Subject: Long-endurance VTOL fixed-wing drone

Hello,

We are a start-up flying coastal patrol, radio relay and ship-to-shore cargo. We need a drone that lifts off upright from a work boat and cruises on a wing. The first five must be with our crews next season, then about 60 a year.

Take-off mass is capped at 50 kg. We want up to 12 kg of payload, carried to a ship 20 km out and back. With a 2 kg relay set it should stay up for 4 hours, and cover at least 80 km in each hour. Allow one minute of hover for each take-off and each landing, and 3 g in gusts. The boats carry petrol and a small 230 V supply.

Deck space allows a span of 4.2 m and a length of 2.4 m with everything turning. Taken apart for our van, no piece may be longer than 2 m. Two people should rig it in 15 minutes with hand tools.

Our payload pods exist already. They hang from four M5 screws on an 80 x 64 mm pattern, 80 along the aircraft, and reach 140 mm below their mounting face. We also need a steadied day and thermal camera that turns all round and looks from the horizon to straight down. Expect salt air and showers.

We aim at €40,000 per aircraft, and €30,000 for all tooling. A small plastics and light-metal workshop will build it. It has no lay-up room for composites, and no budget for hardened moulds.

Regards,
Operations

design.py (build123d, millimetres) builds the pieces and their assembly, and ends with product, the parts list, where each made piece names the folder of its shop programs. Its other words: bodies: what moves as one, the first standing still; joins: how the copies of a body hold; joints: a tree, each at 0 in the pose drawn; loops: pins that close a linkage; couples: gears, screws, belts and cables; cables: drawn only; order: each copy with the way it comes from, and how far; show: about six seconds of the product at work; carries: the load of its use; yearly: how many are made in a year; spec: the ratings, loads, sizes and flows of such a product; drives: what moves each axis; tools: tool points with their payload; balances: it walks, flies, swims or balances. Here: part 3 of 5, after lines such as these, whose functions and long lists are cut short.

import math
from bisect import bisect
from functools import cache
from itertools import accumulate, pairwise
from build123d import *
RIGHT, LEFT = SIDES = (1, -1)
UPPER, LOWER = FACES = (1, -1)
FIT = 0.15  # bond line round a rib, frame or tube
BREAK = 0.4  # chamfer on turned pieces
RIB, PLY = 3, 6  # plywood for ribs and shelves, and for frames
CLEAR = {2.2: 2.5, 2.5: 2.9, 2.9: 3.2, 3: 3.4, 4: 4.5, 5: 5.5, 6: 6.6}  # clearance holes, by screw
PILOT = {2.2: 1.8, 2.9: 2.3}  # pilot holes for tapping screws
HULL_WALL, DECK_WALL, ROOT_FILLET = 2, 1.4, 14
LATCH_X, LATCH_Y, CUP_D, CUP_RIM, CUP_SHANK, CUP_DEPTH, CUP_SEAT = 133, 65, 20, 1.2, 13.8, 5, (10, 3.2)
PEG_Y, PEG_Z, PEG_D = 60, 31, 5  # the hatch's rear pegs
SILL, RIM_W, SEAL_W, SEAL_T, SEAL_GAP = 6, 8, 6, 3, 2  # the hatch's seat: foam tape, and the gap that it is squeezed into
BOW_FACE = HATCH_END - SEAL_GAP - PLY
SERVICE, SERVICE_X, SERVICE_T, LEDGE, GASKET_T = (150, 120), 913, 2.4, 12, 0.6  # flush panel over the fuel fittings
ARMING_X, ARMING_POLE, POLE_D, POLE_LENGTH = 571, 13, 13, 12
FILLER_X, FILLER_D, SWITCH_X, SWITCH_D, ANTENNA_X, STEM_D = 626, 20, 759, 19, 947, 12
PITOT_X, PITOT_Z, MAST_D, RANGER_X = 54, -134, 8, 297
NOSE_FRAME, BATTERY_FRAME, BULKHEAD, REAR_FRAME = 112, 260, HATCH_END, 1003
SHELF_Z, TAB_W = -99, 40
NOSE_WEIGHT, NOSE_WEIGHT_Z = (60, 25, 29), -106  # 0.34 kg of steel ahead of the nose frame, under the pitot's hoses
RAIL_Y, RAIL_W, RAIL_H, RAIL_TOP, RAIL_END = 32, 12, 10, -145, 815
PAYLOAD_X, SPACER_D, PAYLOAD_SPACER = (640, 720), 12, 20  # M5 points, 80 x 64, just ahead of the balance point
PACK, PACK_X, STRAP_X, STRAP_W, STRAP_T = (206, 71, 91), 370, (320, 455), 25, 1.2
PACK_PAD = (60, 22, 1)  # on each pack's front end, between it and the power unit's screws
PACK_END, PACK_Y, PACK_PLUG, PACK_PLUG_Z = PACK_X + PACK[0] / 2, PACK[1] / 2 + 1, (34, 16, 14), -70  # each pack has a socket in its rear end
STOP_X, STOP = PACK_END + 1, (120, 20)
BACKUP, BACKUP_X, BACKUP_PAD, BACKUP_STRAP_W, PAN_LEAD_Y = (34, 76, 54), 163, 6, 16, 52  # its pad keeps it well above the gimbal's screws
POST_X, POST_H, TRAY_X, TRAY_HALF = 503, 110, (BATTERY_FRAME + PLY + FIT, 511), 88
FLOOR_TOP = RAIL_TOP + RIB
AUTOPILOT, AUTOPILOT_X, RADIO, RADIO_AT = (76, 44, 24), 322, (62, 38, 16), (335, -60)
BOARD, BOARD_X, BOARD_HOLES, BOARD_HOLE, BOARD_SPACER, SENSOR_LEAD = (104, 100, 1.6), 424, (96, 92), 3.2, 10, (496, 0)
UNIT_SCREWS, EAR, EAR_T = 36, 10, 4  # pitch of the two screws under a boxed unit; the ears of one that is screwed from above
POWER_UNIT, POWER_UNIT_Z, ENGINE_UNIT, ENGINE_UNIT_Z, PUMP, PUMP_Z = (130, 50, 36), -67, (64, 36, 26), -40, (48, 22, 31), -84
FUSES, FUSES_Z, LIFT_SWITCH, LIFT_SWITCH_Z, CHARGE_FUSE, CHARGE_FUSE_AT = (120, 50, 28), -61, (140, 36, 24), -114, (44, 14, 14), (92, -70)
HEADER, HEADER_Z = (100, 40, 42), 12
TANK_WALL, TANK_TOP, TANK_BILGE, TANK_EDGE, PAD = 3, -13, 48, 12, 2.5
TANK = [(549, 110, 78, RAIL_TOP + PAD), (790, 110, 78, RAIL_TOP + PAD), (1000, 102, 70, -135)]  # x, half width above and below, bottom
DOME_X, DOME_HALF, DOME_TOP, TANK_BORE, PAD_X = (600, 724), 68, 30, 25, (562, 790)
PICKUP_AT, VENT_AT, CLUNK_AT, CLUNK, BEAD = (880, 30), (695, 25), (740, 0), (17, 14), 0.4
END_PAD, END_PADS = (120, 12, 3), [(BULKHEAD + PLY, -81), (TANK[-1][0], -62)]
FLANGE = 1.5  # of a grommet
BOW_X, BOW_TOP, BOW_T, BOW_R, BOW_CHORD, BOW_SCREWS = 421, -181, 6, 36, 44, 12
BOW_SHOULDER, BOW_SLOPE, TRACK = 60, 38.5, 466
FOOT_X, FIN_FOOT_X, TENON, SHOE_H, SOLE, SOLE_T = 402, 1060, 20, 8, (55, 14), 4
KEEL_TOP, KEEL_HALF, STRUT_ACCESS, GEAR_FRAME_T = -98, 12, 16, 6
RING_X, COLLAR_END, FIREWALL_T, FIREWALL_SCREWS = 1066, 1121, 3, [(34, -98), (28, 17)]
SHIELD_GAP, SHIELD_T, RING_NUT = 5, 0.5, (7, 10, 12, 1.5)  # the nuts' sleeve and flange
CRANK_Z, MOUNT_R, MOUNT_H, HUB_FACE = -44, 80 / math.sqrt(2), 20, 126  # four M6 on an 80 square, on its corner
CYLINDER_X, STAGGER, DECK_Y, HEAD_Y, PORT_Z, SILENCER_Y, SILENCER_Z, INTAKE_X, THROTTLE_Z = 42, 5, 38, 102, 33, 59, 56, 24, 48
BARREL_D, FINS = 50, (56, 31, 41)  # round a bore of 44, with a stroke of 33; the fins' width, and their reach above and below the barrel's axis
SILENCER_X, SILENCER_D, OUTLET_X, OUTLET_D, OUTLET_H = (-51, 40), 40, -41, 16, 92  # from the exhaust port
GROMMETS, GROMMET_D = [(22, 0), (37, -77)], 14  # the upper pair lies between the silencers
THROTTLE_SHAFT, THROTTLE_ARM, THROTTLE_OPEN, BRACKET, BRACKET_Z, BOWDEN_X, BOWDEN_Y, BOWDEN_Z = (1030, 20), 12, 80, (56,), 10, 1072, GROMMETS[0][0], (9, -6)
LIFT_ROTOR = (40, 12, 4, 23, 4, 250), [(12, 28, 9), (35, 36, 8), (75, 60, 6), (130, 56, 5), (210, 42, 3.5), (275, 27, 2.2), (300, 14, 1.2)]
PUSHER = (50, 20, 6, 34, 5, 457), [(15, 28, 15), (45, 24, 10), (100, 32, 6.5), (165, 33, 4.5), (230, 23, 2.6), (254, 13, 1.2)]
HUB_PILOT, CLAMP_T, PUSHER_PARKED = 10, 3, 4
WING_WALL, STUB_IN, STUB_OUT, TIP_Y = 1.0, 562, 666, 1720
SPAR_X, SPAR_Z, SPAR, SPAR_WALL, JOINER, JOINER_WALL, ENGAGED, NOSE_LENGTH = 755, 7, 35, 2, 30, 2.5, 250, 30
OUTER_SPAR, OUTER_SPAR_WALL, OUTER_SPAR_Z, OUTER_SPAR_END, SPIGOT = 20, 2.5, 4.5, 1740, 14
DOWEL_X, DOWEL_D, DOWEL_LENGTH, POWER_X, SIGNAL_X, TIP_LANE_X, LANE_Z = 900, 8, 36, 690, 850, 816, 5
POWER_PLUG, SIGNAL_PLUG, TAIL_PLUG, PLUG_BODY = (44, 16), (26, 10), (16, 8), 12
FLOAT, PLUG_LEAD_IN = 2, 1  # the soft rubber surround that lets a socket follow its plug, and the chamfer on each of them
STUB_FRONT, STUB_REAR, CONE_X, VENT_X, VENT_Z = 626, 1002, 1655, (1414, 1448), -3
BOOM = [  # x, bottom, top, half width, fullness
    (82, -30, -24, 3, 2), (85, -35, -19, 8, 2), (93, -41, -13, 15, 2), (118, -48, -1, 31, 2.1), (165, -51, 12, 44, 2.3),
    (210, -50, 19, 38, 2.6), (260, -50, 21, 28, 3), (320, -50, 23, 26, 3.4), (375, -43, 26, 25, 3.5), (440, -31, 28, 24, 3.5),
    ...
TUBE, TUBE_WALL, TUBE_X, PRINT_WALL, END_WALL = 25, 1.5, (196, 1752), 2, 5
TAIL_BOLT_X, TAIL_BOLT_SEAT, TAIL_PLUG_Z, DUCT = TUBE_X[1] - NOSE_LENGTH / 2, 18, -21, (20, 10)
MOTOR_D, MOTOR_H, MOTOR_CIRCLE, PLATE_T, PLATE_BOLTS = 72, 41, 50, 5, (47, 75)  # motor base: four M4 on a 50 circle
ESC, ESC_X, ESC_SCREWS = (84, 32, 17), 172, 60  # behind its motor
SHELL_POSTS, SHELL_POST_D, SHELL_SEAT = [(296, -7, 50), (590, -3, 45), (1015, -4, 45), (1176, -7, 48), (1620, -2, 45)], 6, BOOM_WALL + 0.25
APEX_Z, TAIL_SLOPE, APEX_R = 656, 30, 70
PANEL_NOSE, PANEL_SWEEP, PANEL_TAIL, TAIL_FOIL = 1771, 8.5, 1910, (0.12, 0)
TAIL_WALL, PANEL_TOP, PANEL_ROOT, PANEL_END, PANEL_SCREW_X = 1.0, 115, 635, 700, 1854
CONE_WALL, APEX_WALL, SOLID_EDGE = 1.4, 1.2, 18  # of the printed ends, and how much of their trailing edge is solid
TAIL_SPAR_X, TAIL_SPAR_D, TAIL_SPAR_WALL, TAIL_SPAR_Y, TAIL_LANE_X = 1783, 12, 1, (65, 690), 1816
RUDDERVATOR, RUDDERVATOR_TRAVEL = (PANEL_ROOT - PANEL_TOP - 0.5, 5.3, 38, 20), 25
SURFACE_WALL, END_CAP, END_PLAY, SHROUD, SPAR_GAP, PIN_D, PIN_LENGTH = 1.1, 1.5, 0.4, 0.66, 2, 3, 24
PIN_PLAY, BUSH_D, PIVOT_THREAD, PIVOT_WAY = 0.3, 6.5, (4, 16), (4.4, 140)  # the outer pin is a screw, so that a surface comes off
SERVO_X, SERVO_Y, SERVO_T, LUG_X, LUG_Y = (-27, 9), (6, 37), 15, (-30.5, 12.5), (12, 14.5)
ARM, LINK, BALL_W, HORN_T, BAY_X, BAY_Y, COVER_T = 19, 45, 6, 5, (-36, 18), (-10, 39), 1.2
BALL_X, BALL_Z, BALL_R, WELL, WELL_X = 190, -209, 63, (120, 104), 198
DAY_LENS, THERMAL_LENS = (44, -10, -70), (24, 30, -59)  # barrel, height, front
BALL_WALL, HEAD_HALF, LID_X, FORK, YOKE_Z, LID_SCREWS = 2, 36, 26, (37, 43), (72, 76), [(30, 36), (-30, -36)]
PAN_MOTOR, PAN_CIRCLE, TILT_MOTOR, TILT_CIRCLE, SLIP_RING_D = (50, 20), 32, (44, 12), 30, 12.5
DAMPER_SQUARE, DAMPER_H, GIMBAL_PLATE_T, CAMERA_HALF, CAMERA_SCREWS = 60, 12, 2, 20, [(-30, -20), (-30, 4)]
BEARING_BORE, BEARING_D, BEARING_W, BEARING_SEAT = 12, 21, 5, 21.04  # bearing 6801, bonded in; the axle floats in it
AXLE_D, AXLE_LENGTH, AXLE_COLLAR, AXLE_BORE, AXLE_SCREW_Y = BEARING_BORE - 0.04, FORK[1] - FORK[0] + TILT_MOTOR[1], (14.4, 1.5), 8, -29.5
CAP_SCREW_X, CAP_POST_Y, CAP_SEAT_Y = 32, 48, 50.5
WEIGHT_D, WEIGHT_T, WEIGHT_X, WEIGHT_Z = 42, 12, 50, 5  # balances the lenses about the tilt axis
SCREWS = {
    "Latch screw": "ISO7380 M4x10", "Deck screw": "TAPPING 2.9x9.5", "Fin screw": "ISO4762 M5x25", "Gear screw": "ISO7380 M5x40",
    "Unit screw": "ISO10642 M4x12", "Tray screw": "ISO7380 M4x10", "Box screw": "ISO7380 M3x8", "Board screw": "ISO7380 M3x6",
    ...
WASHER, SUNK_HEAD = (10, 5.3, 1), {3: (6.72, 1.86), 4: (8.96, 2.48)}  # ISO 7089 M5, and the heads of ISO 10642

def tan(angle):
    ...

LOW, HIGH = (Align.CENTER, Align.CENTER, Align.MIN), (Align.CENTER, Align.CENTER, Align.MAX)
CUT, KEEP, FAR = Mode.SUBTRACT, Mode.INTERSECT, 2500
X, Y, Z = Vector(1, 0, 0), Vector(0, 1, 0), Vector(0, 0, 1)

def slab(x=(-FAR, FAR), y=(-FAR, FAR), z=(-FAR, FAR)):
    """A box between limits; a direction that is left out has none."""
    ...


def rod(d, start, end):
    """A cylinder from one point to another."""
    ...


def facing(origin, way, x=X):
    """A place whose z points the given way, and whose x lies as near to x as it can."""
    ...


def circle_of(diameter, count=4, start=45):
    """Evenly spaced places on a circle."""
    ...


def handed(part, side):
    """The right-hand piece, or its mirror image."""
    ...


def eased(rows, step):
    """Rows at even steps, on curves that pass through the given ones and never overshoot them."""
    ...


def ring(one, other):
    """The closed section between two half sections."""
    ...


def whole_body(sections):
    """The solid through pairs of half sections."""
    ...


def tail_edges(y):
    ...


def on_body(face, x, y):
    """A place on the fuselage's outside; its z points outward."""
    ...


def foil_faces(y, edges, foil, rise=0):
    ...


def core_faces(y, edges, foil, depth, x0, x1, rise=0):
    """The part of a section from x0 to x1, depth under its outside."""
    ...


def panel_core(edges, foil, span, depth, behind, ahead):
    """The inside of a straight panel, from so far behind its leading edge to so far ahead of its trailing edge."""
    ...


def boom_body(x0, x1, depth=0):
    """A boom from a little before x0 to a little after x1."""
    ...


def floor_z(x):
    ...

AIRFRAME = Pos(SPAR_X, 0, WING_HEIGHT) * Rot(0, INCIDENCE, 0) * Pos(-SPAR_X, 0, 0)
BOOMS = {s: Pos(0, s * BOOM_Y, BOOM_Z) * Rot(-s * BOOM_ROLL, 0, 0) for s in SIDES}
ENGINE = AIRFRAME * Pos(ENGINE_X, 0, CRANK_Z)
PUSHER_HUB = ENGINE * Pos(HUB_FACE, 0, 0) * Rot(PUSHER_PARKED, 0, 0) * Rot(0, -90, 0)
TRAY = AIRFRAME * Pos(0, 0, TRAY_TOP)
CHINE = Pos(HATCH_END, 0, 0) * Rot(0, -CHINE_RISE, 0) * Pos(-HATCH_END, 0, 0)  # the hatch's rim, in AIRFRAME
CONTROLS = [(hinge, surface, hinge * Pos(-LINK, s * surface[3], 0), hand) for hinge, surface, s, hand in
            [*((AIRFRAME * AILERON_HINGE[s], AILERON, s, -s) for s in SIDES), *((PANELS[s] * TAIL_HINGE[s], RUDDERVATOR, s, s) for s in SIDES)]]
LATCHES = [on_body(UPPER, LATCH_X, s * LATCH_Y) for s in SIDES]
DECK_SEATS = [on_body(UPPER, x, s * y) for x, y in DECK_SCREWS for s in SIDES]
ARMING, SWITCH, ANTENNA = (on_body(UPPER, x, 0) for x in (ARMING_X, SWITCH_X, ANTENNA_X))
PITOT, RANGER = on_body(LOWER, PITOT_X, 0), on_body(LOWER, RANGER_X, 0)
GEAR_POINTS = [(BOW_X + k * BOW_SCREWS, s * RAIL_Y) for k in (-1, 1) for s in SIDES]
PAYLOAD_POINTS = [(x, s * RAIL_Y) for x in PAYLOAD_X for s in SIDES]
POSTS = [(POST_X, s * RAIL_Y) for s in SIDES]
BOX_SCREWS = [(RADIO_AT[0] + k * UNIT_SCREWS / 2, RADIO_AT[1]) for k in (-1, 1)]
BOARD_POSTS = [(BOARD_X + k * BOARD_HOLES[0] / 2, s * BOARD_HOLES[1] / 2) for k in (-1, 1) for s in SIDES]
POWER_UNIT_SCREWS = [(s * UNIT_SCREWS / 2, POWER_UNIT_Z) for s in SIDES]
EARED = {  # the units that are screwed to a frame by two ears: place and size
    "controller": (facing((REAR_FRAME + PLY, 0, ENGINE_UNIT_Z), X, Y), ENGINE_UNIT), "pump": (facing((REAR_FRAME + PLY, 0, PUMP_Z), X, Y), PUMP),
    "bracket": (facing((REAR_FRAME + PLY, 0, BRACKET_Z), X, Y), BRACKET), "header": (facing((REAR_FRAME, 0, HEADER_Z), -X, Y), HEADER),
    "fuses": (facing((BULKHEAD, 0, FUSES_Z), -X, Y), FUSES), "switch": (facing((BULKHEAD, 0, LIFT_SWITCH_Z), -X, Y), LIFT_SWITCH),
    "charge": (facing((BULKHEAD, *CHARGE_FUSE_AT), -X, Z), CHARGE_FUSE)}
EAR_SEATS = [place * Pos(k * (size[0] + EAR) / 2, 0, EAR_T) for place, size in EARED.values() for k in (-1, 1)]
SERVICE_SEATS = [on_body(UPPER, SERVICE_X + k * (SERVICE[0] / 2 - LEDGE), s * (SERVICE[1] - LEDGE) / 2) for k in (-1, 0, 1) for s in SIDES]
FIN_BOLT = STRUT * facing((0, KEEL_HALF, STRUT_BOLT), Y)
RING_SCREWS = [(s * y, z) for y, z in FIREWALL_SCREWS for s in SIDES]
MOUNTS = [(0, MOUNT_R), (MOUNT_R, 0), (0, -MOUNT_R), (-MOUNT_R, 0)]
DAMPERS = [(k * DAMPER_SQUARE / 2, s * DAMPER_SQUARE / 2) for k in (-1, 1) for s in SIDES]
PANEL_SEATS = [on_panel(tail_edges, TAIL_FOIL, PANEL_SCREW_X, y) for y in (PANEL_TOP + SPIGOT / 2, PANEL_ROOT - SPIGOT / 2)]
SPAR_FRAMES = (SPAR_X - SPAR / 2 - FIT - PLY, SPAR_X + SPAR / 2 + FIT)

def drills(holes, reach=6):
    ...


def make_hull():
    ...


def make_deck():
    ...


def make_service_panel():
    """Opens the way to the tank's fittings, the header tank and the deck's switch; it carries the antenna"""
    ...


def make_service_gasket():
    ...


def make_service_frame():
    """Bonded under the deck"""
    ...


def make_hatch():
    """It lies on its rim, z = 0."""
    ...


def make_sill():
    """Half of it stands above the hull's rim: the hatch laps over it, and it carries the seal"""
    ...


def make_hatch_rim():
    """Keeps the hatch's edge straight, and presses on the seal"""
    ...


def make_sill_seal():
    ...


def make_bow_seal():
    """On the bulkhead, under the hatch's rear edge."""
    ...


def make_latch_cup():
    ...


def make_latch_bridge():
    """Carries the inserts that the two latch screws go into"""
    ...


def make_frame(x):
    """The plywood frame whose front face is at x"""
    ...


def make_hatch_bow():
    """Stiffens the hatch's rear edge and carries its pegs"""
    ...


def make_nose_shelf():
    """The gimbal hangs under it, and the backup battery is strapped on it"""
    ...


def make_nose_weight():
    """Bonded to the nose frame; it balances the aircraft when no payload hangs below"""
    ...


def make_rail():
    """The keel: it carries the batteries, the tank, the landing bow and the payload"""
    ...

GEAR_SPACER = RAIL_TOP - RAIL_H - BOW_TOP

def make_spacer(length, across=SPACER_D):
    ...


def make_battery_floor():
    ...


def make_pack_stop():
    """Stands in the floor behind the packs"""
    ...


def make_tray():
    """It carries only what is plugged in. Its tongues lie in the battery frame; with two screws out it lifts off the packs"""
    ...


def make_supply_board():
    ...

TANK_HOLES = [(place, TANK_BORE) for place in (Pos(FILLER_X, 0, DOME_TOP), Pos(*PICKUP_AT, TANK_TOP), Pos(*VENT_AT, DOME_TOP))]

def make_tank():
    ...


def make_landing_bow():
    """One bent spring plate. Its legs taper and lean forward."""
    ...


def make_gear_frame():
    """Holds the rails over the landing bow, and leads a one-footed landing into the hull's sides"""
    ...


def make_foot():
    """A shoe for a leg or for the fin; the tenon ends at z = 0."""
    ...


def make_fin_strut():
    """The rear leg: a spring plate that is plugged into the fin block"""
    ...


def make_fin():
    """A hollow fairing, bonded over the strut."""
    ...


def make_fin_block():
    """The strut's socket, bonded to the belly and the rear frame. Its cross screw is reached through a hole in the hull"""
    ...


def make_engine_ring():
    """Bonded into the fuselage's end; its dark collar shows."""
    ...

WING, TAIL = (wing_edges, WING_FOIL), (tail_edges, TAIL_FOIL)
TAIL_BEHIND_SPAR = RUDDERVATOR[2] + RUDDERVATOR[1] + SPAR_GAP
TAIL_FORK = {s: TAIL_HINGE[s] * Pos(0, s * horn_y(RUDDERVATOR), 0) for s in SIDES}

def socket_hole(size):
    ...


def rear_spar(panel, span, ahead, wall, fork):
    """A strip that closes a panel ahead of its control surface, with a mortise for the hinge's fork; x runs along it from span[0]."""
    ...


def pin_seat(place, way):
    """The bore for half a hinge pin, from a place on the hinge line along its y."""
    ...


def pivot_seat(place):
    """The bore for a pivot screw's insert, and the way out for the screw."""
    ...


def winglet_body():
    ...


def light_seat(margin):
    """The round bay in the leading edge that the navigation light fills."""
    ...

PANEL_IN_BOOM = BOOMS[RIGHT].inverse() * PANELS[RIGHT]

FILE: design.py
@cache
def make_tail_rear_spar():
    return rear_spar(TAIL, (PANEL_TOP, PANEL_ROOT), TAIL_BEHIND_SPAR, TAIL_WALL, TAIL_FORK[RIGHT])


def panel_end(y, way, spar_end):
    """What the apex and the cone give a panel that ends at y: a hollow spigot, a socket for the spar, a boss for the hinge pin, and their bores"""
    hinge = Pos(PANEL_TAIL - RUDDERVATOR[2], y + way * FIT, 0)
    solids = [panel_core(*TAIL, (y - way * SPIGOT, y + way), TAIL_WALL + FIT, 5, TAIL_BEHIND_SPAR + RIB + FIT),
              rod(TAIL_SPAR_D + 3, (TAIL_SPAR_X, y + way, 0), (TAIL_SPAR_X, spar_end + way * 2, 0)),
              panel_core(*TAIL, (y + way, y + way * 15), 0.6, 10, SOLID_EDGE) & hinge * slab(x=(-5, 5))]
    hollow = panel_core(*TAIL, (y - way * 20, y + way * 6), TAIL_WALL + FIT + CONE_WALL, 10, PANEL_TAIL - PANEL_SCREW_X + 4)
    bores = [rod(TAIL_SPAR_D + 2 * FIT, (TAIL_SPAR_X, y - way * 20, 0), (TAIL_SPAR_X, spar_end + way * 0.5, 0)),
             *(pivot_seat(hinge) if way > 0 else [pin_seat(hinge, way)]),
             *(hollow - slab(x=(TAIL_SPAR_X - 8.5, TAIL_SPAR_X + 8.5))).solids(), *drills([(PANEL_SEATS[way > 0], PILOT[2.2])], 8)]
    return solids, bores


@cache
def make_apex():
    """The rounded ridge that joins the two panels."""
    start = APEX_R * tan(TAIL_SLOPE)
    bend = APEX_R * math.radians(TAIL_SLOPE)

    def stations(end):
        """Places along the ridge from one panel to the other, and the y that gives their chord."""
        for k in range(-14, 15):
            run = abs(k) / 14 * (bend + end - start)
            turn = math.copysign(min(math.degrees(run / APEX_R), TAIL_SLOPE), k)
            place = Pos(0, 0, -math.hypot(APEX_R, start)) * Rot(-turn, 0, 0) * Pos(0, math.copysign(max(run - bend, 0), k), APEX_R)
            yield place, start - bend + (run if run > bend else (bend + run * run / bend) / 2)

    solids, bores = panel_end(PANEL_TOP, -1, TAIL_SPAR_Y[0])
    with BuildPart() as apex:
        add(Solid.make_loft([place * ring(*foil_faces(0, tail_edges(y), TAIL_FOIL)) for place, y in stations(PANEL_TOP - FIT)]))
        add(Solid.make_loft([place * ring(*core_faces(0, tail_edges(y), TAIL_FOIL, APEX_WALL, tail_edges(y)[0] + 4, PANEL_TAIL - SOLID_EDGE))
                             for place, y in stations(PANEL_TOP - 2.5)]), mode=CUT)
        for shapes, mode in ((solids, Mode.ADD), (bores, CUT)):
            for shape in shapes:
                right = Rot(-TAIL_SLOPE, 0, 0) * shape
                add([right, right.mirror(Plane.XZ)], mode=mode)
    return apex.part


@cache
def make_tail_cone(side=RIGHT):
    """The boom's end with the root of a tail panel. It slides onto the boom tube."""
    if side == LEFT:
        return handed(make_tail_cone(), side)
    end, bore, sleeve = BOOM[-1][0], TUBE / 2 + 0.2, TUBE / 2 + 2.2
    solids, bores = panel_end(PANEL_ROOT, 1, TAIL_SPAR_Y[1])
    with BuildPart() as cone:
        add(boom_body(CONE_X, end) & slab(x=(CONE_X, FAR)))
        add(PANEL_IN_BOOM * whole_body([foil_faces(y, tail_edges(y), TAIL_FOIL) for y in (PANEL_ROOT + FIT, PANEL_END)]))
        add(PANEL_IN_BOOM * panel_core(*TAIL, (PANEL_ROOT + 2.5, PANEL_END - 2), APEX_WALL, 5, SOLID_EDGE), mode=CUT)
        add(boom_body(CONE_X, end, CONE_WALL) & slab(x=(CONE_X + END_WALL, end - 2 * END_WALL)), mode=CUT)
        add([PANEL_IN_BOOM * shape for shape in solids])
        add(slab((CONE_X + 1, TUBE_X[1] + 2), (-sleeve, sleeve), (-sleeve, sleeve)))
        add(slab((TAIL_BOLT_X - 8, TAIL_BOLT_X + 8), (-7.5, 7.5), (-35, 24.5)) & boom_body(CONE_X, end, 0.6))
        add(slab((0, TUBE_X[1] + 10), (-bore, bore), (-bore, bore)), mode=CUT)
        add([PANEL_IN_BOOM * shape for shape in bores], mode=CUT)
        with Locations((TAIL_BOLT_X, 0, -TAIL_BOLT_SEAT)):
            Cylinder(CLEAR[5] / 2, 14, mode=CUT)
            Cylinder(WASHER[0] / 2 + 0.3, 30, align=HIGH, mode=CUT)
        with Locations((CONE_X, 0, TAIL_PLUG_Z)):
            Box(2 * END_WALL + 2, TAIL_PLUG[0] + 2 * FIT, TAIL_PLUG[1] + 2 * FIT, mode=CUT)
    return cone.part


# Camera gimbal
def ball(radius):
    return Solid.make_sphere(radius).rotate(Axis.X, 90)


@cache
def make_gimbal_plate():
    with BuildPart() as plate:
        with BuildSketch():
            RectangleRounded(DAMPER_SQUARE + 14, DAMPER_SQUARE + 14, 7)
            Circle(8, mode=CUT)
            with Locations(DAMPERS + [p.position for p in circle_of(PAN_CIRCLE, start=0)]):
                Circle(CLEAR[3] / 2, mode=CUT)
        extrude(amount=GIMBAL_PLATE_T)
    return plate.part


@cache
def make_yoke():
    """It turns with the pan motor. Each cheek has a groove for two leads"""
    rim = math.sqrt(BALL_R ** 2 - FORK[1] ** 2)
    with BuildPart() as yoke:
        for s in SIDES:
            add(slab((-24, 24), (s * FORK[0], s * FORK[1]), (0, YOKE_Z[1])))
            add(ball(BALL_R) & slab(y=(s * FORK[0], s * FORK[1])))
            add(rod(2 * rim - 6.3, (0, s * FORK[1], 0), (0, s * (FORK[1] + 2), 0)) - rod(2 * rim - 10, (0, 0, 0), (0, s * FAR, 0)))  # locates the cap
            for x in (-CAP_SCREW_X, CAP_SCREW_X):
                add(rod(7, (x, s * FORK[1], 0), (x, s * CAP_POST_Y, 0)))
                add(rod(PILOT[2.2], (x, s * (FORK[0] + 2), 0), (x, s * CAP_POST_Y, 0)), mode=CUT)
            add(slab((-3, 3), (s * (FORK[1] - 3.5), s * FAR), (26, YOKE_Z[0] - 1)), mode=CUT)
            add(slab((-3, 3), (0, s * FAR), (YOKE_Z[0] - 13, YOKE_Z[0] - 1)), mode=CUT)
        add(slab((-24, 24), (-FORK[1], FORK[1]), YOKE_Z))
        with Locations((0, 0, YOKE_Z[0])):
            Cylinder(8, 10, mode=CUT)
            with Locations(circle_of(PAN_CIRCLE)):
                Cylinder(CLEAR[3] / 2, 10, mode=CUT)
        with Locations(facing((0, FORK[1], 0), Y)):  # the tilt motor's seat
            Cylinder(8, 14, mode=CUT)
            with Locations(circle_of(TILT_CIRCLE)):
                Cylinder(CLEAR[2.5] / 2, 14, mode=CUT)
                Cylinder(2.8, 6, mode=CUT)
        with Locations(facing((0, -FORK[1], 0), -Y)):  # the bearing's seat
            Cylinder(BEARING_D / 2 - 1.5, 14, mode=CUT)
            Cylinder(BEARING_SEAT / 2, 2 * BEARING_W, mode=CUT)
    return yoke.part


@cache
def make_gimbal_cap():
    with BuildPart() as cap:
        add(ball(BALL_R) - ball(BALL_R - BALL_WALL + 0.4))
        add(slab(y=(FORK[1] + 0.1, FAR)), mode=KEEP)
        add(rod(2 * math.sqrt(BALL_R ** 2 - FORK[1] ** 2) - 6, (0, 0, 0), (0, FORK[1] + 2.3, 0)), mode=CUT)
        for x in (-CAP_SCREW_X, CAP_SCREW_X):  # two sunk screws
            add(rod(8, (x, CAP_POST_Y, 0), (x, BALL_R, 0)) & ball(BALL_R - 1))
            add([rod(CLEAR[2.2], (x, 0, 0), (x, BALL_R, 0)), rod(4.8, (x, CAP_SEAT_Y, 0), (x, BALL_R, 0))], mode=CUT)
    return cap.part

def head_shell():
    """The middle of the ball, with the bosses for the lid's screws."""
    with BuildPart() as shell:
        add(ball(BALL_R) & slab(y=(-HEAD_HALF, HEAD_HALF)))
        add(ball(BALL_R - BALL_WALL) & slab(y=(2.5 - HEAD_HALF, HEAD_HALF - 2.5)), mode=CUT)
        for y, z in LID_SCREWS:
            add(rod(9, (LID_X - 12, y, z), (BALL_R, y, z)) & ball(BALL_R - 1))
    return shell.part


@cache
def make_gimbal_head():
    floor = FORK[0] - TILT_MOTOR[1]
    with BuildPart() as head:
        add(head_shell() & slab(x=(-FAR, LID_X)))
        for d, z, front in (DAY_LENS, THERMAL_LENS):
            add(rod(d, (front, 0, z), (0, 0, z)) - ball(BALL_R - 1))
        chamfer(head.faces().sort_by(Axis.X)[0].edges(), 1.5)
        for d, z, front in (DAY_LENS, THERMAL_LENS):
            add(rod(d - 6, (front, 0, z), (0, 0, z)), mode=CUT)
        # a pocket for the tilt motor, a hub for the axle and posts for the day camera
        add(rod(TILT_MOTOR[0] + 6, (0, floor - 2.5, 0), (0, HEAD_HALF, 0)))
        add(rod(TILT_MOTOR[0] + 2, (0, floor, 0), (0, FAR, 0)), mode=CUT)
        add([rod(BEARING_BORE + 5, (0, -HEAD_HALF, 0), (0, -floor, 0)), slab((0, 14), (-HEAD_HALF, AXLE_SCREW_Y + 3), (-3, 3))])
        add([rod(BEARING_BORE + 0.2, (0, -FAR, 0), (0, 0, 0)), rod(PILOT[2.2], (0, AXLE_SCREW_Y, 0), (LID_X, AXLE_SCREW_Y, 0))], mode=CUT)
        with Locations(facing((0, floor, 0), Y)):
            with Locations(circle_of(TILT_CIRCLE)):
                Cylinder(CLEAR[2.5] / 2, 10, mode=CUT)
                add(rod(5, (0, 0, -floor), (0, 0, -FAR)), mode=CUT)
        for x, z in CAMERA_SCREWS:
            add(rod(10, (x, -HEAD_HALF, z), (x, -CAMERA_HALF, z)))
            with Locations(facing((x, -HEAD_HALF, z), -Y)):
                CounterBoreHole(CLEAR[3] / 2, 3.3, 4, depth=HEAD_HALF)
        for y, z in LID_SCREWS:
            add(rod(PILOT[2.9], (LID_X - 9, y, z), (LID_X, y, z)), mode=CUT)
    return head.part


@cache
def make_gimbal_lid():
    with BuildPart() as lid:
        add(head_shell() & slab(x=(LID_X, FAR)))
        for y, z in LID_SCREWS:
            add([rod(CLEAR[2.9], (LID_X, y, z), (FAR, y, z)), rod(6.2, (LID_X + 3, y, z), (FAR, y, z))], mode=CUT)
        add(rod(14, (WEIGHT_X, 0, WEIGHT_Z), (BALL_R, 0, WEIGHT_Z)) & ball(BALL_R - 1))
        add(rod(PILOT[2.9], (WEIGHT_X, 0, WEIGHT_Z), (WEIGHT_X + 9, 0, WEIGHT_Z)), mode=CUT)
    return lid.part


@cache
def make_balance_weight():
    """Screwed into the lid"""
    with BuildPart() as weight:
        Cylinder(WEIGHT_D / 2, WEIGHT_T, align=LOW)
        Hole(CLEAR[2.9] / 2)
    return weight.part


@cache
def make_tilt_axle():
    """Hollow, for the cameras' lead; its collar lies on the bearing at z = 0"""
    with BuildPart() as axle:
        Cylinder(AXLE_D / 2, AXLE_LENGTH, align=HIGH)
        chamfer(axle.edges().sort_by(Axis.Z)[0], BREAK)
        Cylinder(AXLE_COLLAR[0] / 2, AXLE_COLLAR[1], align=LOW)
        Hole(AXLE_BORE / 2)
    return axle.part


# Standard parts
HEADS = {"ISO4762": {4: (7, 4), 5: (8.5, 5), 6: (10, 6)}, "ISO7380": {2.5: (4.7, 1.4), 3: (5.7, 1.65), 4: (7.6, 2.2), 5: (9.5, 2.75)},
         "TAPPING": {2.2: (4.2, 1.8), 2.9: (5.5, 2.4)}, "ISO10642": SUNK_HEAD}


@cache
def make_screw(name):
    kind, size = SCREWS[name].split()
    d, length = map(float, size.lstrip("M").split("x"))
    across, height = HEADS[kind][d]
    with BuildPart() as screw:
        Cylinder(d / 2, length, align=HIGH)
        if kind == "ISO10642":
            Cone(d / 2, across / 2, height, align=HIGH)
        else:
            Cylinder(across / 2, height, align=LOW)
            chamfer(screw.edges().sort_by(Axis.Z)[-1], height * (0.1 if kind == "ISO4762" else 0.6))
        with BuildSketch(screw.faces().sort_by(Axis.Z)[-1]):
            RegularPolygon(0.3 * d, 6, major_radius=False)
        extrude(amount=-height / 2, mode=CUT)
    return screw.part


@cache
def make_sleeve(outside, bore, length, align=LOW):
    """An insert, a bearing's ring, a washer, a stud or a pin."""
    with BuildPart() as sleeve:
        Cylinder(outside / 2, length, align=align)
        if bore:
            Hole(bore / 2)
    return sleeve.part


def make_insert(thread, length):
    return make_sleeve(thread + 1, thread, length, HIGH)


@cache
def make_hexagon(flats, length, thread, stud=0):
    """A nut, or a spacer that is tapped at the top and may have a stud below."""
    with BuildPart() as piece:
        with BuildSketch():
            RegularPolygon(flats / 2, 6, major_radius=False)
        extrude(amount=length)
        with Locations((0, 0, length)):
            Cylinder(thread / 2, min(length, 10), align=HIGH, mode=CUT)
        if stud:
            Cylinder(thread / 2, stud, align=HIGH)
    return piece.part


@cache
def make_ring_nut():
    """Its sleeve passes through the engine ring to z = 0, so that the screw clamps metal on metal."""
    d, length, flange, thick = RING_NUT
    with BuildPart() as nut:
        Cylinder(d / 2, length, align=HIGH)
        with BuildSketch(Plane.XY.offset(-length)):
            RegularPolygon(flange / 2, 6)
        extrude(amount=-thick)
        Hole(5 / 2)
    return nut.part


@cache
def make_pivot_screw():
    """Its plain end lies below z = 0."""
    with BuildPart() as screw:
        Cylinder(PIVOT_THREAD[0] / 2, PIVOT_THREAD[1], align=LOW)
        Cylinder(PIN_D / 2, PIN_LENGTH / 2, align=HIGH)
        chamfer(screw.edges().sort_by(Axis.Z)[0], BREAK)
        with BuildSketch(Plane.XY.offset(PIVOT_THREAD[1])):
            RegularPolygon(1, 6, major_radius=False)
        extrude(amount=-2.5, mode=CUT)
    return screw.part


@cache
def make_shell_post(length):
    with BuildPart() as post:
        Cylinder(SHELL_POST_D / 2, length)
        with Locations([facing((0, 0, s * length / 2), Z * s) for s in SIDES]):
            Cylinder(3 / 2, 10, align=HIGH, mode=CUT)
    return post.part


@cache
def make_grommet(hole, bore, wall):
    """Its flange lies on z = 0, and a lip snaps in behind the wall."""
    with BuildPart() as grommet:
        Cylinder(hole / 2 + 2, FLANGE, align=LOW)
        Cylinder(hole / 2, wall, align=HIGH)
        with Locations((0, 0, -wall)):
            Cone(hole / 2 - 0.4, hole / 2 + 0.6, 2, align=HIGH)
        Hole(bore / 2)
    return grommet.part


# Bought units, by their outsides
@cache
def make_box(size, tapped=0, along=X, edge=2):
    """A boxed unit or a pad that stands on z = 0, with two tapped holes below."""
    with BuildPart() as box:
        Box(*size, align=LOW)
        if edge:
            fillet(box.edges().filter_by(Axis.Z) + box.edges().group_by(Axis.Z)[-1], edge)
        if tapped:
            with Locations([along * (k * UNIT_SCREWS / 2) for k in (-1, 1)]):
                Cylinder(tapped / 2, 8, align=LOW, mode=CUT)
    return box.part


@cache
def make_pack():
    with BuildPart() as pack:
        add(make_box(PACK, edge=4))
        with Locations(facing((PACK[0] / 2, 0, PACK_PLUG_Z - FLOOR_TOP), X, Y)):
            Box(PACK_PLUG[0] - 10, PACK_PLUG[1] - 6, 12, align=HIGH, mode=CUT)
    return pack.part


@cache
def make_pack_plug():
    with BuildPart() as plug:
        add(make_box(PACK_PLUG))
        Box(PACK_PLUG[0] - 10, PACK_PLUG[1] - 5.95, 11, align=HIGH)
    return plug.part


@cache
def make_radio():
    with BuildPart() as radio:
        add(make_box(RADIO, 3))
        add(rod(8, (0, 8, 8), (-RADIO[0] / 2 - 30, 8, 8)))  # its antenna
    return radio.part


def strap(half, width):
    """A closed strap round an outline, of which half is given as (y, z)."""
    with BuildPart() as loop:
        with BuildSketch(Plane.YZ):
            inside = Polygon(*[(-y, z) for y, z in half], *half[::-1], align=None)
            offset(amount=STRAP_T)
            add(inside, mode=CUT)
        extrude(amount=width / 2, both=True)
    return loop.part


@cache
def make_battery_strap():
    """Round both packs, the floor and the rails."""
    return strap([(PACK[1] + 1, FLOOR_TOP + PACK[2]), (PACK[1] + 1, RAIL_TOP), (RAIL_Y + RAIL_W / 2, RAIL_TOP - RAIL_H)], STRAP_W)


@cache
def make_backup_strap():
    """Round the backup battery and through the shelf."""
    return strap([(BACKUP[0] / 2, RIB + BACKUP_PAD + BACKUP[2]), (BACKUP[0] / 2, 0)], BACKUP_STRAP_W)


def ears(size):
    """The base of a unit that is screwed from above."""
    with BuildPart() as base:
        Box(size[0] + 2 * EAR, 14, EAR_T, align=LOW)
        with GridLocations(size[0] + EAR, 0, 2, 1):
            Hole(CLEAR[2.9] / 2)
    return base.part


@cache
def make_eared_box(size):
    with BuildPart() as unit:
        add([make_box(size), ears(size)])
    return unit.part


@cache
def make_can(size):
    """The fuel pump or the header tank."""
    length, d, height = size
    with BuildPart() as can:
        add([ears(size), slab((-length / 2, length / 2), (-5, 5), (0, height - d / 2))])
        add(rod(d, (-length / 2, 0, height - d / 2), (length / 2, 0, height - d / 2)))
    return can.part


def beaded_stem(length):
    """Its bead catches behind a tank's grommet."""
    with BuildPart() as stem:
        Cylinder(FILLER_D / 2, length, align=HIGH)
        with Locations((0, 0, -length)):
            Cone(FILLER_D / 2 - 1, FILLER_D / 2 + BEAD, 3, align=HIGH)
    return stem.part


STEM = FLANGE + TANK_WALL + 2.4


@cache
def make_tank_elbow(sender=0):
    """The vent, or the pickup with the level sender's rod."""
    with BuildPart() as elbow:
        Cylinder(FILLER_D / 2 + 2, 13, align=LOW)
        add([beaded_stem(STEM), rod(6, (0, 0, 8), (18, 0, 8))])
        if sender:
            add(rod(5, (0, 6, 0), (0, 6, -sender)))
        add([rod(3, (0, 0, 8), (0, 0, -STEM - 3)), rod(3, (0, 0, 8), (18, 0, 8))], mode=CUT)
    return elbow.part


FILLER_SEAT = on_body(UPPER, FILLER_X, 0).position.Z
FILLER_TOP = FILLER_SEAT + FLANGE


@cache
def make_filler():
    with BuildPart() as filler:
        Cylinder(13, 1.2, align=LOW)
        add(beaded_stem(FILLER_SEAT - DOME_TOP + STEM))
        Hole(16 / 2)
    return filler.part


@cache
def make_fuel_cap():
    with BuildPart() as cap:
        Cylinder(12, 2.4, align=LOW)
        chamfer(cap.edges().sort_by(Axis.Z)[-1], 1)
        Cylinder(16 / 2, 8, align=HIGH)
        with Locations((0, 0, 2.4)):
            Box(2, 16, 2.4, mode=CUT)
    return cap.part


@cache
def make_arming_socket():
    """Two blind wells with a reed contact under each: no contact lies open near the filler."""
    with BuildPart() as socket:
        with BuildSketch():
            SlotOverall(50, 20)
        extrude(amount=1.5)
        with GridLocations(2 * ARMING_POLE, 0, 2, 1):
            Cylinder(POLE_D / 2, POLE_LENGTH, align=HIGH)
            Cylinder(8.2 / 2, 2 * 6.5, mode=CUT)
    return socket.part


@cache
def make_arming_plug():
    with BuildPart() as plug:
        with BuildSketch():
            SlotOverall(46, 17)
        extrude(amount=3, taper=-10)
        with GridLocations(2 * ARMING_POLE, 0, 2, 1):
            Cylinder(8 / 2, 8, align=HIGH)
    return plug.part


@cache
def make_button(across, height, stem, length):
    """A round fitting that lies on a skin and reaches through it: a switch or an antenna."""
    with BuildPart() as button:
        Cylinder(across / 2, height, align=LOW)
        chamfer(button.edges().sort_by(Axis.Z)[-1], height * 0.6)
        Cylinder(stem / 2, length, align=HIGH)
    return button.part


@cache
def make_pitot():
    with BuildPart() as pitot:
        add(rod(5, (3, 0, PITOT_Z), (PITOT_X - 12, 0, PITOT_Z)))
        add(rod(7, (PITOT_X - 12, 0, PITOT_Z), (PITOT_X + 2, 0, PITOT_Z)))
        add([PITOT * rod(MAST_D, (0, 0, -12), (0, 0, 8)), PITOT * rod(MAST_D + 5, (0, 0, 0), (0, 0, 1))])
        add(rod(2, (3, 0, PITOT_Z), (30, 0, PITOT_Z)), mode=CUT)
    return pitot.part


@cache
def make_rangefinder():
    with BuildPart() as ranger:
        Cylinder(18, 42, align=LOW)
        chamfer(ranger.edges().sort_by(Axis.Z)[-1], 2)
        Cylinder(STEM_D / 2, 7, align=HIGH)
        with Locations((0, 8, 42), (0, -8, 42)):
            Cylinder(5.5, 4, mode=CUT)
    return ranger.part


@cache
def make_light(side):
    with BuildPart() as light:
        add(winglet_body())
        add(light_seat(0), mode=KEEP)
    return handed(light.part, side)


@cache
def make_socket(size):
    """Half of a blind-mating connector; its face is at z = 0."""
    with BuildPart() as socket:
        Box(*size, PLUG_BODY, align=HIGH)
        Box(size[0] - 3, size[1] - 3, 2 * 6.5, mode=CUT)
        chamfer(socket.faces().sort_by(Axis.Z)[-1].inner_wires()[0].edges(), PLUG_LEAD_IN)
    return socket.part


@cache
def make_surround(size, thick):
    with BuildPart() as surround:
        with BuildSketch():
            RectangleRounded(*(v - 0.1 for v in socket_hole(size)), FLOAT)
            Rectangle(*size, mode=CUT)
        extrude(amount=-thick)
    return surround.part


@cache
def make_plug(size):
    with BuildPart() as plug:
        Box(size[0] - 3.3, size[1] - 3.3, 6, align=HIGH)
        chamfer(plug.edges().group_by(Axis.Z)[0], PLUG_LEAD_IN)
        Box(*size, PLUG_BODY, align=LOW)
    return plug.part


@cache
def make_motor_stator():
    """Base, windings and bearing tower of a lift motor; it hangs from z = 0."""
    with BuildPart() as stator:
        Cylinder(MOTOR_D / 2, 8, align=HIGH)
        chamfer(stator.edges().sort_by(Axis.Z)[-1], 2.5)
        Cylinder(MOTOR_D / 2 - 5, MOTOR_H - 9, align=HIGH)
        Hole(12.1 / 2)
        with Locations(circle_of(MOTOR_CIRCLE)):
            Cylinder(4 / 2, 7, align=HIGH, mode=CUT)
    return stator.part


@cache
def make_motor_bell():
    """Its rotor face is at z = 0: a 10 pilot, and four M4 on a 23 circle."""
    hub, thick, count, circle, screw, _ = LIFT_ROTOR[0]
    with BuildPart() as bell:
        Cylinder(MOTOR_D / 2, MOTOR_H - 8.6, align=LOW)
        chamfer(bell.edges().sort_by(Axis.Z)[0], 3)
        with Locations((0, 0, 8.9)):
            Cylinder(MOTOR_D / 2 - 4.5, MOTOR_H, align=LOW, mode=CUT)
        add(rod(12, (0, 0, 1), (0, 0, MOTOR_H - 1)))
        Cylinder(HUB_PILOT / 2, thick + CLAMP_T, align=HIGH)
        with Locations(circle_of(circle, count)):
            Cylinder(screw / 2, 8.5, align=LOW, mode=CUT)
        with PolarLocations(26, 8):  # cooling slots
            Box(8, 11, 20, mode=CUT)
    return bell.part


@cache
def make_controller():
    """Its heat sink lies on the boom tube, at z = 0."""
    with BuildPart() as controller:
        Box(*ESC, align=HIGH)
        fillet(controller.edges().filter_by(Axis.X), 2)
        with GridLocations(ESC_SCREWS, 0, 2, 1):
            Cylinder(3 / 2, 7, align=HIGH, mode=CUT)
    return controller.part


def propeller(hub_sizes, stations, side):
    """Two blades along y under a hub face at z = 0; the right-hand one pulls up when it turns anticlockwise."""
    hub, thick, count, circle, screw, pitch = hub_sizes
    sections = []
    for r, chord, depth in eased(stations, 16):
        twist = math.degrees(math.atan(pitch / (2 * math.pi * r))) * min((r - stations[0][0]) / 75, 1)
        drop = chord / 4 * math.sin(math.radians(twist))  # the leading edge stays below the hub's face
        sections.append(Pos(0, r, -thick / 2 - drop) * Rot(0, twist, 0) * ring(*foil_faces(0, (-0.38 * chord, 0.62 * chord), (depth / chord, 0.02))))
    with BuildPart() as blades:
        Cylinder(hub / 2, thick, align=HIGH)
        with PolarLocations(0, 2):
            add(Solid.make_loft(sections))
        Hole(HUB_PILOT / 2 + 0.05)
        with Locations(circle_of(circle, count)):
            Hole(CLEAR[screw] / 2)
    return handed(blades.part, side)


@cache
def make_lift_rotor(side):
    return propeller(*LIFT_ROTOR, side)


@cache
def make_pusher():
    return propeller(*PUSHER, RIGHT)


@cache
def make_engine_case():
    """Crankcase, mounting arms and throttle body."""
    with BuildPart() as case:
        add(rod(72, (0, 0, 0), (78, 0, 0)))
        with Locations(facing((78, 0, 0), X, Y)):
            Cone(28, 18, 34, align=LOW)
        with BuildSketch(Plane.YZ):
            with PolarLocations(0, 2, angular_range=180):
                SlotCenterToCenter(2 * MOUNT_R, 18)
        extrude(amount=8)
        for s in SIDES:
            add(rod(BARREL_D, (CYLINDER_X + s * STAGGER, 0, 0), (CYLINDER_X + s * STAGGER, s * DECK_Y, 0)))
        add([rod(34, (INTAKE_X, 0, 0), (INTAKE_X, 0, THROTTLE_Z + 18)), rod(14, (INTAKE_X, 0, THROTTLE_Z), (INTAKE_X, BOWDEN_Y - 2, THROTTLE_Z))])
        add(rod(22, (INTAKE_X, 0, 30), (INTAKE_X, 0, FAR)), mode=CUT)
        stop = BOWDEN_Z[1] - CRANK_Z  # for the throttle cable's sheath
        add(slab((0, 6), (BOWDEN_Y - 5, BOWDEN_Y + 5), (20, stop + 4)))
        add([rod(d, (0, BOWDEN_Y, stop), (depth, BOWDEN_Y, stop)) for d, depth in ((2, 6), (4.2, 3))], mode=CUT)
        add([rod(17.1, (0, 0, 0), (FAR, 0, 0)), rod(6.1, (INTAKE_X, -16, THROTTLE_Z), (INTAKE_X, BOWDEN_Y, THROTTLE_Z))], mode=CUT)
        for y, z in MOUNTS:
            add(rod(6, (0, y, z), (8, y, z)), mode=CUT)
    return case.part


@cache
def make_cylinder():
    """Barrel, head, cooling fins and exhaust flange."""
    width, above, below = FINS
    with BuildPart() as cylinder:
        add([rod(BARREL_D, (0, DECK_Y, 0), (0, HEAD_Y, 0)), slab((-18, 18), (SILENCER_Y - 13, SILENCER_Y + 13), (0, PORT_Z))])
        with BuildSketch(*(Plane.XZ.offset(-y) for y in range(DECK_Y + 4, HEAD_Y, 7))):
            with Locations((0, (above - below) / 2)):
                RectangleRounded(width, above + below, 14)
        extrude(amount=1, both=True)
    return cylinder.part


@cache
def make_crankshaft():
    """Its hub has a 10 pilot and six M5 on a 34 circle."""
    hub, thick, count, circle, screw, _ = PUSHER[0]
    with BuildPart() as crank:
        add(rod(17, (-32, 0, 0), (HUB_FACE, 0, 0)))
        with Locations(ENGINE.inverse() * PUSHER_HUB):
            Cylinder(hub / 2 - 2, 12.7, align=LOW)
            Cylinder(HUB_PILOT / 2, thick + CLAMP_T, align=HIGH)
            with Locations(circle_of(circle, count)):
                Cylinder(screw / 2, 12.7, align=LOW, mode=CUT)
    return crank.part


@cache
def make_generator_stator():
    with BuildPart() as stator:
        add(rod(56, (-22, 0, 0), (0, 0, 0)))
        add(facing((0, 0, 0), (0, -GROMMETS[0][0], GROMMETS[0][1] - CRANK_Z)) * slab((-5.5, 0), (-6, 6), (0, 57)))  # its terminal
        add(rod(17.1, (-22, 0, 0), (0, 0, 0)), mode=CUT)
    return stator.part


@cache
def make_generator_rotor():
    with BuildPart() as rotor:
        add(rod(68, (-32, 0, 0), (-6, 0, 0)))
        add([rod(57, (-23, 0, 0), (0, 0, 0)), rod(17, (-32, 0, 0), (0, 0, 0))], mode=CUT)
    return rotor.part


@cache
def make_throttle_valve():
    """Butterfly, spindle and lever."""
    with BuildPart() as valve:
        with BuildSketch(Plane.XZ.offset(-BOWDEN_Y)):
            with Locations(Rot(0, 0, THROTTLE_OPEN / 2) * Pos(0, -THROTTLE_ARM / 2)):
                SlotCenterToCenter(THROTTLE_ARM, 7, rotation=90)
        extrude(amount=1.5, both=True)
        add([rod(6, (0, -15, 0), (0, BOWDEN_Y, 0)), rod(21.6, (0, 0, -0.5), (0, 0, 0.5))])
    return valve.part


@cache
def make_air_filter():
    with BuildPart() as cleaner:
        Cylinder(22, 18, align=LOW)
        fillet(cleaner.edges().sort_by(Axis.Z)[-1], 5)
        Cylinder(2.5, 30, align=LOW)
        Cylinder(11, 12, align=LOW, mode=CUT)
    return cleaner.part


@cache
def make_silencer():
    front, rear = (X * x for x in SILENCER_X)
    port, outlet = ((0, 0, PORT_Z - SILENCER_Z), (0, 0, 0)), ((OUTLET_X, 0, 0), (OUTLET_X, 0, OUTLET_H))
    with BuildPart() as silencer:
        add(rod(SILENCER_D, front, rear))
        fillet(silencer.edges().filter_by(GeomType.CIRCLE), 3)
        add([rod(24, *port), rod(OUTLET_D, *outlet)])
        add([rod(SILENCER_D - 4, front + X * 2, rear - X * 2), rod(OUTLET_D - 2, *outlet), rod(20, *port)], mode=CUT)
    return silencer.part


@cache
def make_plug_cap():
    with BuildPart() as cap:
        Cylinder(8, 17, align=LOW)
        fillet(cap.edges().sort_by(Axis.Z)[-1], 4)
        add(rod(11, (0, 0, 10), (22, 0, 10)))
    return cap.part


@cache
def make_engine_mount():
    """A rubber bobbin with a stud at one end and a nut at the other."""
    with BuildPart() as mount:
        Cylinder(10, MOUNT_H, align=LOW)
        Cylinder(6 / 2, MOUNT_H + 7, align=LOW)
        Cylinder(6 / 2, 8, align=LOW, mode=CUT)
    return mount.part


@cache
def make_servo_case():
    with BuildPart() as case:
        add(slab(SERVO_X, SERVO_Y, (-SERVO_T / 2, SERVO_T / 2)))
        fillet(case.edges().filter_by(Axis.Y), 2)
        add(slab((LUG_X[0] - 3, LUG_X[1] + 3), LUG_Y, (-5, 5)))
        add([rod(6.1, (0, 0, 0), (0, LUG_Y[1], 0)), *(rod(CLEAR[2.2], (lug, 0, 0), (lug, 20, 0)) for lug in LUG_X)], mode=CUT)
    return case.part


@cache
def make_servo_arm():
    with BuildPart() as output:
        add(rod(6, (0, 0, 0), (0, LUG_Y[1] - 0.1, 0)))
        with BuildSketch(Plane.XZ):
            Circle(5.5)
            with Locations((0, -ARM / 2)):
                SlotCenterToCenter(ARM, 7, rotation=90)
            with Locations((0, -ARM)):
                Circle(3 / 2, mode=CUT)
        extrude(amount=-HORN_T)
    return output.part


@cache
def make_pushrod():
    with BuildPart() as pushrod:
        add(rod(3, (0, 0, 0), (LINK, 0, 0)))
        for x, way in ((0, 1), (LINK, -1)):
            add([rod(9.4, (x, -1.8, 0), (x, 1.8, 0)), rod(4.8, (x + way * 6, 0, 0), (x + way * 15, 0, 0))])
            add(Pos(x, 0, 0) * ball(3.25), mode=CUT)
    return pushrod.part


@cache
def make_link_ball():
    with BuildPart() as link:
        add(ball(3.2) & slab(y=(-BALL_W / 2, BALL_W / 2)))
        add(rod(4.4, (0, -BALL_W / 2, 0), (0, BALL_W / 2, 0)))
        add(rod(3.05, (0, -BALL_W, 0), (0, BALL_W, 0)), mode=CUT)
    return link.part


@cache
def make_gimbal_stator(motor, circle, screw, start):
    """The fixed half of a flat motor; its face is at z = 0."""
    d, height = motor
    with BuildPart() as stator:
        Cylinder(d / 2, height / 2 - 0.2, align=HIGH)
        Cylinder(circle / 2 - 4.05, 0.7 * height, align=HIGH)
        Hole(0.13 * d)
        with Locations(circle_of(circle, start=start)):
            Cylinder(screw / 2, 4.6, align=HIGH, mode=CUT)
    return stator.part


@cache
def make_gimbal_rotor(motor, circle, screw):
    d, height = motor
    with BuildPart() as rotor:
        Cylinder(d / 2, height / 2, align=LOW)
        with Locations((0, 0, 0.3 * height - 0.2)):
            Cylinder(circle / 2 - 4, height, align=LOW, mode=CUT)
        Hole(8.1 / 2)
        with Locations(circle_of(circle)):
            Cylinder(screw / 2, 4.6, align=LOW, mode=CUT)
    return rotor.part


@cache
def make_slip_ring():
    """Its flange lies on z = 0."""
    with BuildPart() as body:
        Cylinder(11, 2, align=LOW)
        Cylinder(SLIP_RING_D / 2, 14, align=HIGH)
        Cylinder(SLIP_RING_D / 2, 8, align=LOW)
        Cylinder(8.1 / 2, 14, align=HIGH, mode=CUT)
    return body.part


@cache
def make_day_camera():
    d, z, front = DAY_LENS
    with BuildPart() as camera:
        add(slab((-44, 18), (-CAMERA_HALF, CAMERA_HALF), (z - CAMERA_HALF, z + CAMERA_HALF)))
        add(rod(d - 6.2, (front - 1, 0, z), (0, 0, z)))
        add(rod(28, (front - 1, 0, z), (front + 1, 0, z)), mode=CUT)
        for x, height in CAMERA_SCREWS:
            add(rod(3, (x, -CAMERA_HALF, height), (x, 5 - CAMERA_HALF, height)), mode=CUT)
    return camera.part


@cache
def make_thermal_camera():
    d, z, front = THERMAL_LENS
    with BuildPart() as camera:
        add(slab((-38, -16), (-10.5, 10.5), (z - 10.5, z + 10.5)))
        add(rod(d - 6.2, (front + 0.5, 0, z), (-30, 0, z)))
    return camera.part


def aft(x, y, z):
    """A place in the fuselage whose z points aft."""
    return AIRFRAME * facing((x, y, z), X, Y)


def across(x, y, z, way):
    """A place in the wing whose z points to the right (1) or left (-1)."""
    return AIRFRAME * facing((x, y, z), Y * way)


def spanwise(s):
    """Turns a piece that lies along y for the right wing into the left one, about the upright."""
    return Rot(0, 0, 90 - 90 * s)


# The right-hand and left-hand side of each field joint, and where each surface's outer end lies on its hinge line
POWER_SOCKETS = [across(POWER_X, s * STUB_IN, LANE_Z, s) for s in SIDES]
WING_SOCKETS = [across(SIGNAL_X, s * y, LANE_Z, s * way) for y, way in ((STUB_IN, 1), (STUB_OUT, -1)) for s in SIDES]
TAIL_SOCKETS = [BOOMS[s] * facing((CONE_X - FIT, 0, TAIL_PLUG_Z), X, Y) for s in SIDES]
PIVOTS = [hinge * facing((0, s * (surface[0] / 2 + END_PLAY), 0), Y * s) for (hinge, surface, *_), s in zip(CONTROLS, 2 * SIDES)]


if __name__ == "__main__":
    assembly = Compound(children=[
        AIRFRAME * make_hull(),  # Hull-1
        AIRFRAME * make_deck(),  # Deck-1
        AIRFRAME * CHINE * make_hatch(),  # Hatch-1
        AIRFRAME * make_hatch_bow(),  # Hatch bow-1
        *[aft(BOW_FACE, s * PEG_Y, PEG_Z) * make_sleeve(PEG_D, 0, 14) for s in SIDES],  # Hatch peg
        AIRFRAME * CHINE * Pos(0, 0, SILL / 2 + SEAL_GAP) * make_hatch_rim(),  # Hatch rim-1
        AIRFRAME * CHINE * Pos(0, 0, -SILL / 2) * make_sill(),  # Sill-1
        AIRFRAME * CHINE * Pos(0, 0, SILL / 2) * make_sill_seal(),  # Sill seal-1
        AIRFRAME * make_bow_seal(),  # Bow seal-1
        AIRFRAME * make_service_frame(),  # Service frame-1
        AIRFRAME * make_service_gasket(),  # Service gasket-1
        AIRFRAME * make_service_panel(),  # Service panel-1
        *[AIRFRAME * seat * Pos(0, 0, -SERVICE_T - GASKET_T - 0.2) * make_insert(3, 5) for seat in SERVICE_SEATS],  # Service insert
        *[AIRFRAME * seat * make_screw("Service screw") for seat in SERVICE_SEATS],  # Service screw
        *[AIRFRAME * place * make_latch_cup() for place in LATCHES],  # Latch cup
        *[AIRFRAME * place * Pos(0, 0, CUP_RIM - CUP_SEAT[1]) * make_screw("Latch screw") for place in LATCHES],  # Latch screw
        *[AIRFRAME * place * Pos(0, 0, -CUP_DEPTH) * make_insert(4, 8) for place in LATCHES],  # Latch insert
        AIRFRAME * make_latch_bridge(),  # Latch bridge-1
        AIRFRAME * make_frame(NOSE_FRAME),  # Nose frame-1
        aft(NOSE_FRAME, 0, NOSE_WEIGHT_Z) * make_nose_weight(),  # Nose weight-1
        AIRFRAME * make_frame(BATTERY_FRAME),  # Battery frame-1
        AIRFRAME * make_frame(BULKHEAD),  # Bulkhead-1
        AIRFRAME * make_frame(SPAR_FRAMES[0]),  # Front spar frame-1
        AIRFRAME * make_frame(SPAR_FRAMES[1]),  # Rear spar frame-1
        AIRFRAME * make_frame(REAR_FRAME),  # Rear frame-1
        AIRFRAME * Pos(0, 0, SHELF_Z) * make_nose_shelf(),  # Nose shelf-1
        AIRFRAME * Pos(0, 0, RAIL_TOP) * make_battery_floor(),  # Battery floor-1
        AIRFRAME * Pos(STOP_X, 0, FLOOR_TOP) * make_pack_stop(),  # Pack stop-1
        *[AIRFRAME * Pos(0, s * RAIL_Y, RAIL_TOP) * make_rail() for s in SIDES],  # Rail
        *[AIRFRAME * Pos(x, y, RAIL_TOP - RAIL_H) * make_spacer(GEAR_SPACER) for x, y in GEAR_POINTS],  # Gear spacer
        *[AIRFRAME * facing((x, y, RAIL_TOP - RAIL_H), -Z) * make_hexagon(10, PAYLOAD_SPACER, 5, 8) for x, y in PAYLOAD_POINTS],  # Payload spacer
        AIRFRAME * make_gear_frame(),  # Gear frame-1
        AIRFRAME * make_engine_ring(),  # Engine ring-1
        *[aft(COLLAR_END, y, z) * make_ring_nut() for y, z in RING_SCREWS],  # Ring nut
        *[AIRFRAME * seat * make_screw("Deck screw") for seat in DECK_SEATS],  # Deck screw
        AIRFRAME * make_landing_bow(),  # Landing bow-1
        *[AIRFRAME * facing((x, y, BOW_TOP - BOW_T), -Z) * make_screw("Gear screw") for x, y in GEAR_POINTS],  # Gear screw
        *[AIRFRAME * Pos(x, y, floor_z(x) + SOLE_T) * make_foot() for x, y in ((FOOT_X, TRACK / 2), (FOOT_X, -TRACK / 2), (FIN_FOOT_X, 0))],  # Foot
        AIRFRAME * make_fin(),  # Fin-1
        AIRFRAME * make_fin_block(),  # Fin block-1
        AIRFRAME * make_fin_strut(),  # Fin strut-1
        AIRFRAME * FIN_BOLT * facing((0, 0, -2 * KEEL_HALF), -Z) * make_insert(5, 8),  # Fin insert-1
        AIRFRAME * FIN_BOLT * make_sleeve(*WASHER),  # Fin washer-1
        AIRFRAME * FIN_BOLT * Pos(0, 0, WASHER[2]) * make_screw("Fin screw"),  # Fin screw-1

        AIRFRAME * make_tank(),  # Fuel tank-1
        *[AIRFRAME * Pos(sum(PAD_X) / 2, s * RAIL_Y, RAIL_TOP) * make_box((PAD_X[1] - PAD_X[0], RAIL_W, PAD), edge=0) for s in SIDES],  # Tank pad
        AIRFRAME * Pos(SPAR_X, 0, TANK_TOP) * Rot(0, 0, 90) * make_box((150, SPAR - 5, PAD), edge=0),  # Spar pad-1
        *[aft(x, 0, z) * make_box(END_PAD, edge=0) for x, z in END_PADS],  # End pad
        *[AIRFRAME * place * make_grommet(d, FILLER_D - 0.8, TANK_WALL + 0.2) for place, d in TANK_HOLES],  # Tank grommet
        AIRFRAME * Pos(*PICKUP_AT, TANK_TOP + FLANGE) * make_tank_elbow(120),  # Fuel pickup-1
        AIRFRAME * Pos(*CLUNK_AT, TANK[0][3] + TANK_WALL) * make_sleeve(CLUNK[0], 0, CLUNK[1]),  # Fuel clunk-1
        AIRFRAME * Pos(*VENT_AT, DOME_TOP + FLANGE) * make_tank_elbow(),  # Tank vent-1
        AIRFRAME * Pos(FILLER_X, 0, FILLER_SEAT) * make_grommet(TANK_BORE, FILLER_D - 0.8, DECK_WALL + 0.6),  # Filler grommet-1
        AIRFRAME * Pos(FILLER_X, 0, FILLER_TOP) * make_filler(),  # Filler neck-1
        AIRFRAME * Pos(FILLER_X, 0, FILLER_TOP + 1.2) * make_fuel_cap(),  # Fuel cap-1

        AIRFRAME * EARED["header"][0] * make_can(HEADER),  # Header tank-1
        AIRFRAME * EARED["pump"][0] * make_can(PUMP),  # Fuel pump-1
        AIRFRAME * EARED["controller"][0] * make_eared_box(ENGINE_UNIT),  # Engine controller-1
        AIRFRAME * EARED["fuses"][0] * make_eared_box(FUSES),  # Fuse block-1
        AIRFRAME * EARED["switch"][0] * make_eared_box(LIFT_SWITCH),  # Lift switch-1
        AIRFRAME * EARED["charge"][0] * make_eared_box(CHARGE_FUSE),  # Charge fuse-1
        *[AIRFRAME * seat * make_screw("Ear screw") for seat in EAR_SEATS],  # Ear screw
        aft(BATTERY_FRAME, 0, POWER_UNIT_Z) * Rot(180, 0, 0) * make_box(POWER_UNIT, 4),  # Power unit-1
        *[aft(BATTERY_FRAME + PLY, y, z) * make_screw("Unit screw") for y, z in POWER_UNIT_SCREWS],  # Unit screw
        AIRFRAME * ARMING * make_arming_socket(),  # Arming socket-1
        AIRFRAME * ARMING * Pos(0, 0, 1.5) * make_arming_plug(),  # Arming plug-1
        AIRFRAME * SWITCH * make_button(28, 2, SWITCH_D, 18),  # Ignition switch-1
        AIRFRAME * ANTENNA * make_button(40, 3, STEM_D, 12),  # Satellite antenna-1
        AIRFRAME * make_pitot(),  # Pitot probe-1
        AIRFRAME * RANGER * make_rangefinder(),  # Rangefinder-1
        AIRFRAME * SWITCH * facing((0, 0, -DECK_WALL - 0.35), -Z) * make_hexagon(22, 3, SWITCH_D),  # Switch nut-1
        *[AIRFRAME * place * facing((0, 0, -wall - 0.2), -Z) * make_hexagon(15, 3, STEM_D) for place, wall in ((ANTENNA, SERVICE_T), (RANGER, HULL_WALL))],  # Stem nut

        *[AIRFRAME * Pos(PACK_X, s * PACK_Y, FLOOR_TOP) * make_pack() for s in SIDES],  # Lift battery
        *[aft(BATTERY_FRAME + PLY, s * PACK_Y, POWER_UNIT_Z) * make_box(PACK_PAD, edge=0) for s in SIDES],  # Pack pad
        *[aft(PACK_END, s * PACK_Y, PACK_PLUG_Z) * make_pack_plug() for s in SIDES],  # Pack plug
        *[AIRFRAME * Pos(x, 0, 0) * make_battery_strap() for x in STRAP_X],  # Battery strap
        AIRFRAME * Pos(BACKUP_X, 0, SHELF_Z + RIB) * make_box((BACKUP[0], 44, BACKUP_PAD), edge=0),  # Backup pad-1
        AIRFRAME * Pos(BACKUP_X, 0, SHELF_Z + RIB + BACKUP_PAD) * make_box(BACKUP),  # Backup battery-1
        AIRFRAME * Pos(BACKUP_X, 0, SHELF_Z) * Rot(0, 0, 90) * make_backup_strap(),  # Backup strap-1
        *[AIRFRAME * Pos(x, y, FLOOR_TOP) * make_hexagon(7, POST_H, 4, 9) for x, y in POSTS],  # Tray post
        TRAY * make_tray(),  # Tray-1
        *[TRAY * Pos(x, y, 0) * make_screw("Tray screw") for x, y in POSTS],  # Tray screw
        TRAY * Pos(AUTOPILOT_X, 0, 0) * make_box((*AUTOPILOT[:2], PAD), edge=0),  # Autopilot pad-1
        TRAY * Pos(AUTOPILOT_X, 0, PAD) * make_box(AUTOPILOT, edge=4),  # Autopilot-1
        TRAY * Pos(*RADIO_AT, 0) * make_radio(),  # Radio-1
        *[TRAY * facing((x, y, -RIB), -Z) * make_screw("Box screw") for x, y in BOX_SCREWS + BOARD_POSTS],  # Box screw
        TRAY * Pos(BOARD_X, 0, BOARD_SPACER) * make_supply_board(),  # Supply board-1
        *[TRAY * Pos(x, y, 0) * make_hexagon(5.5, BOARD_SPACER, 3) for x, y in BOARD_POSTS],  # Board spacer
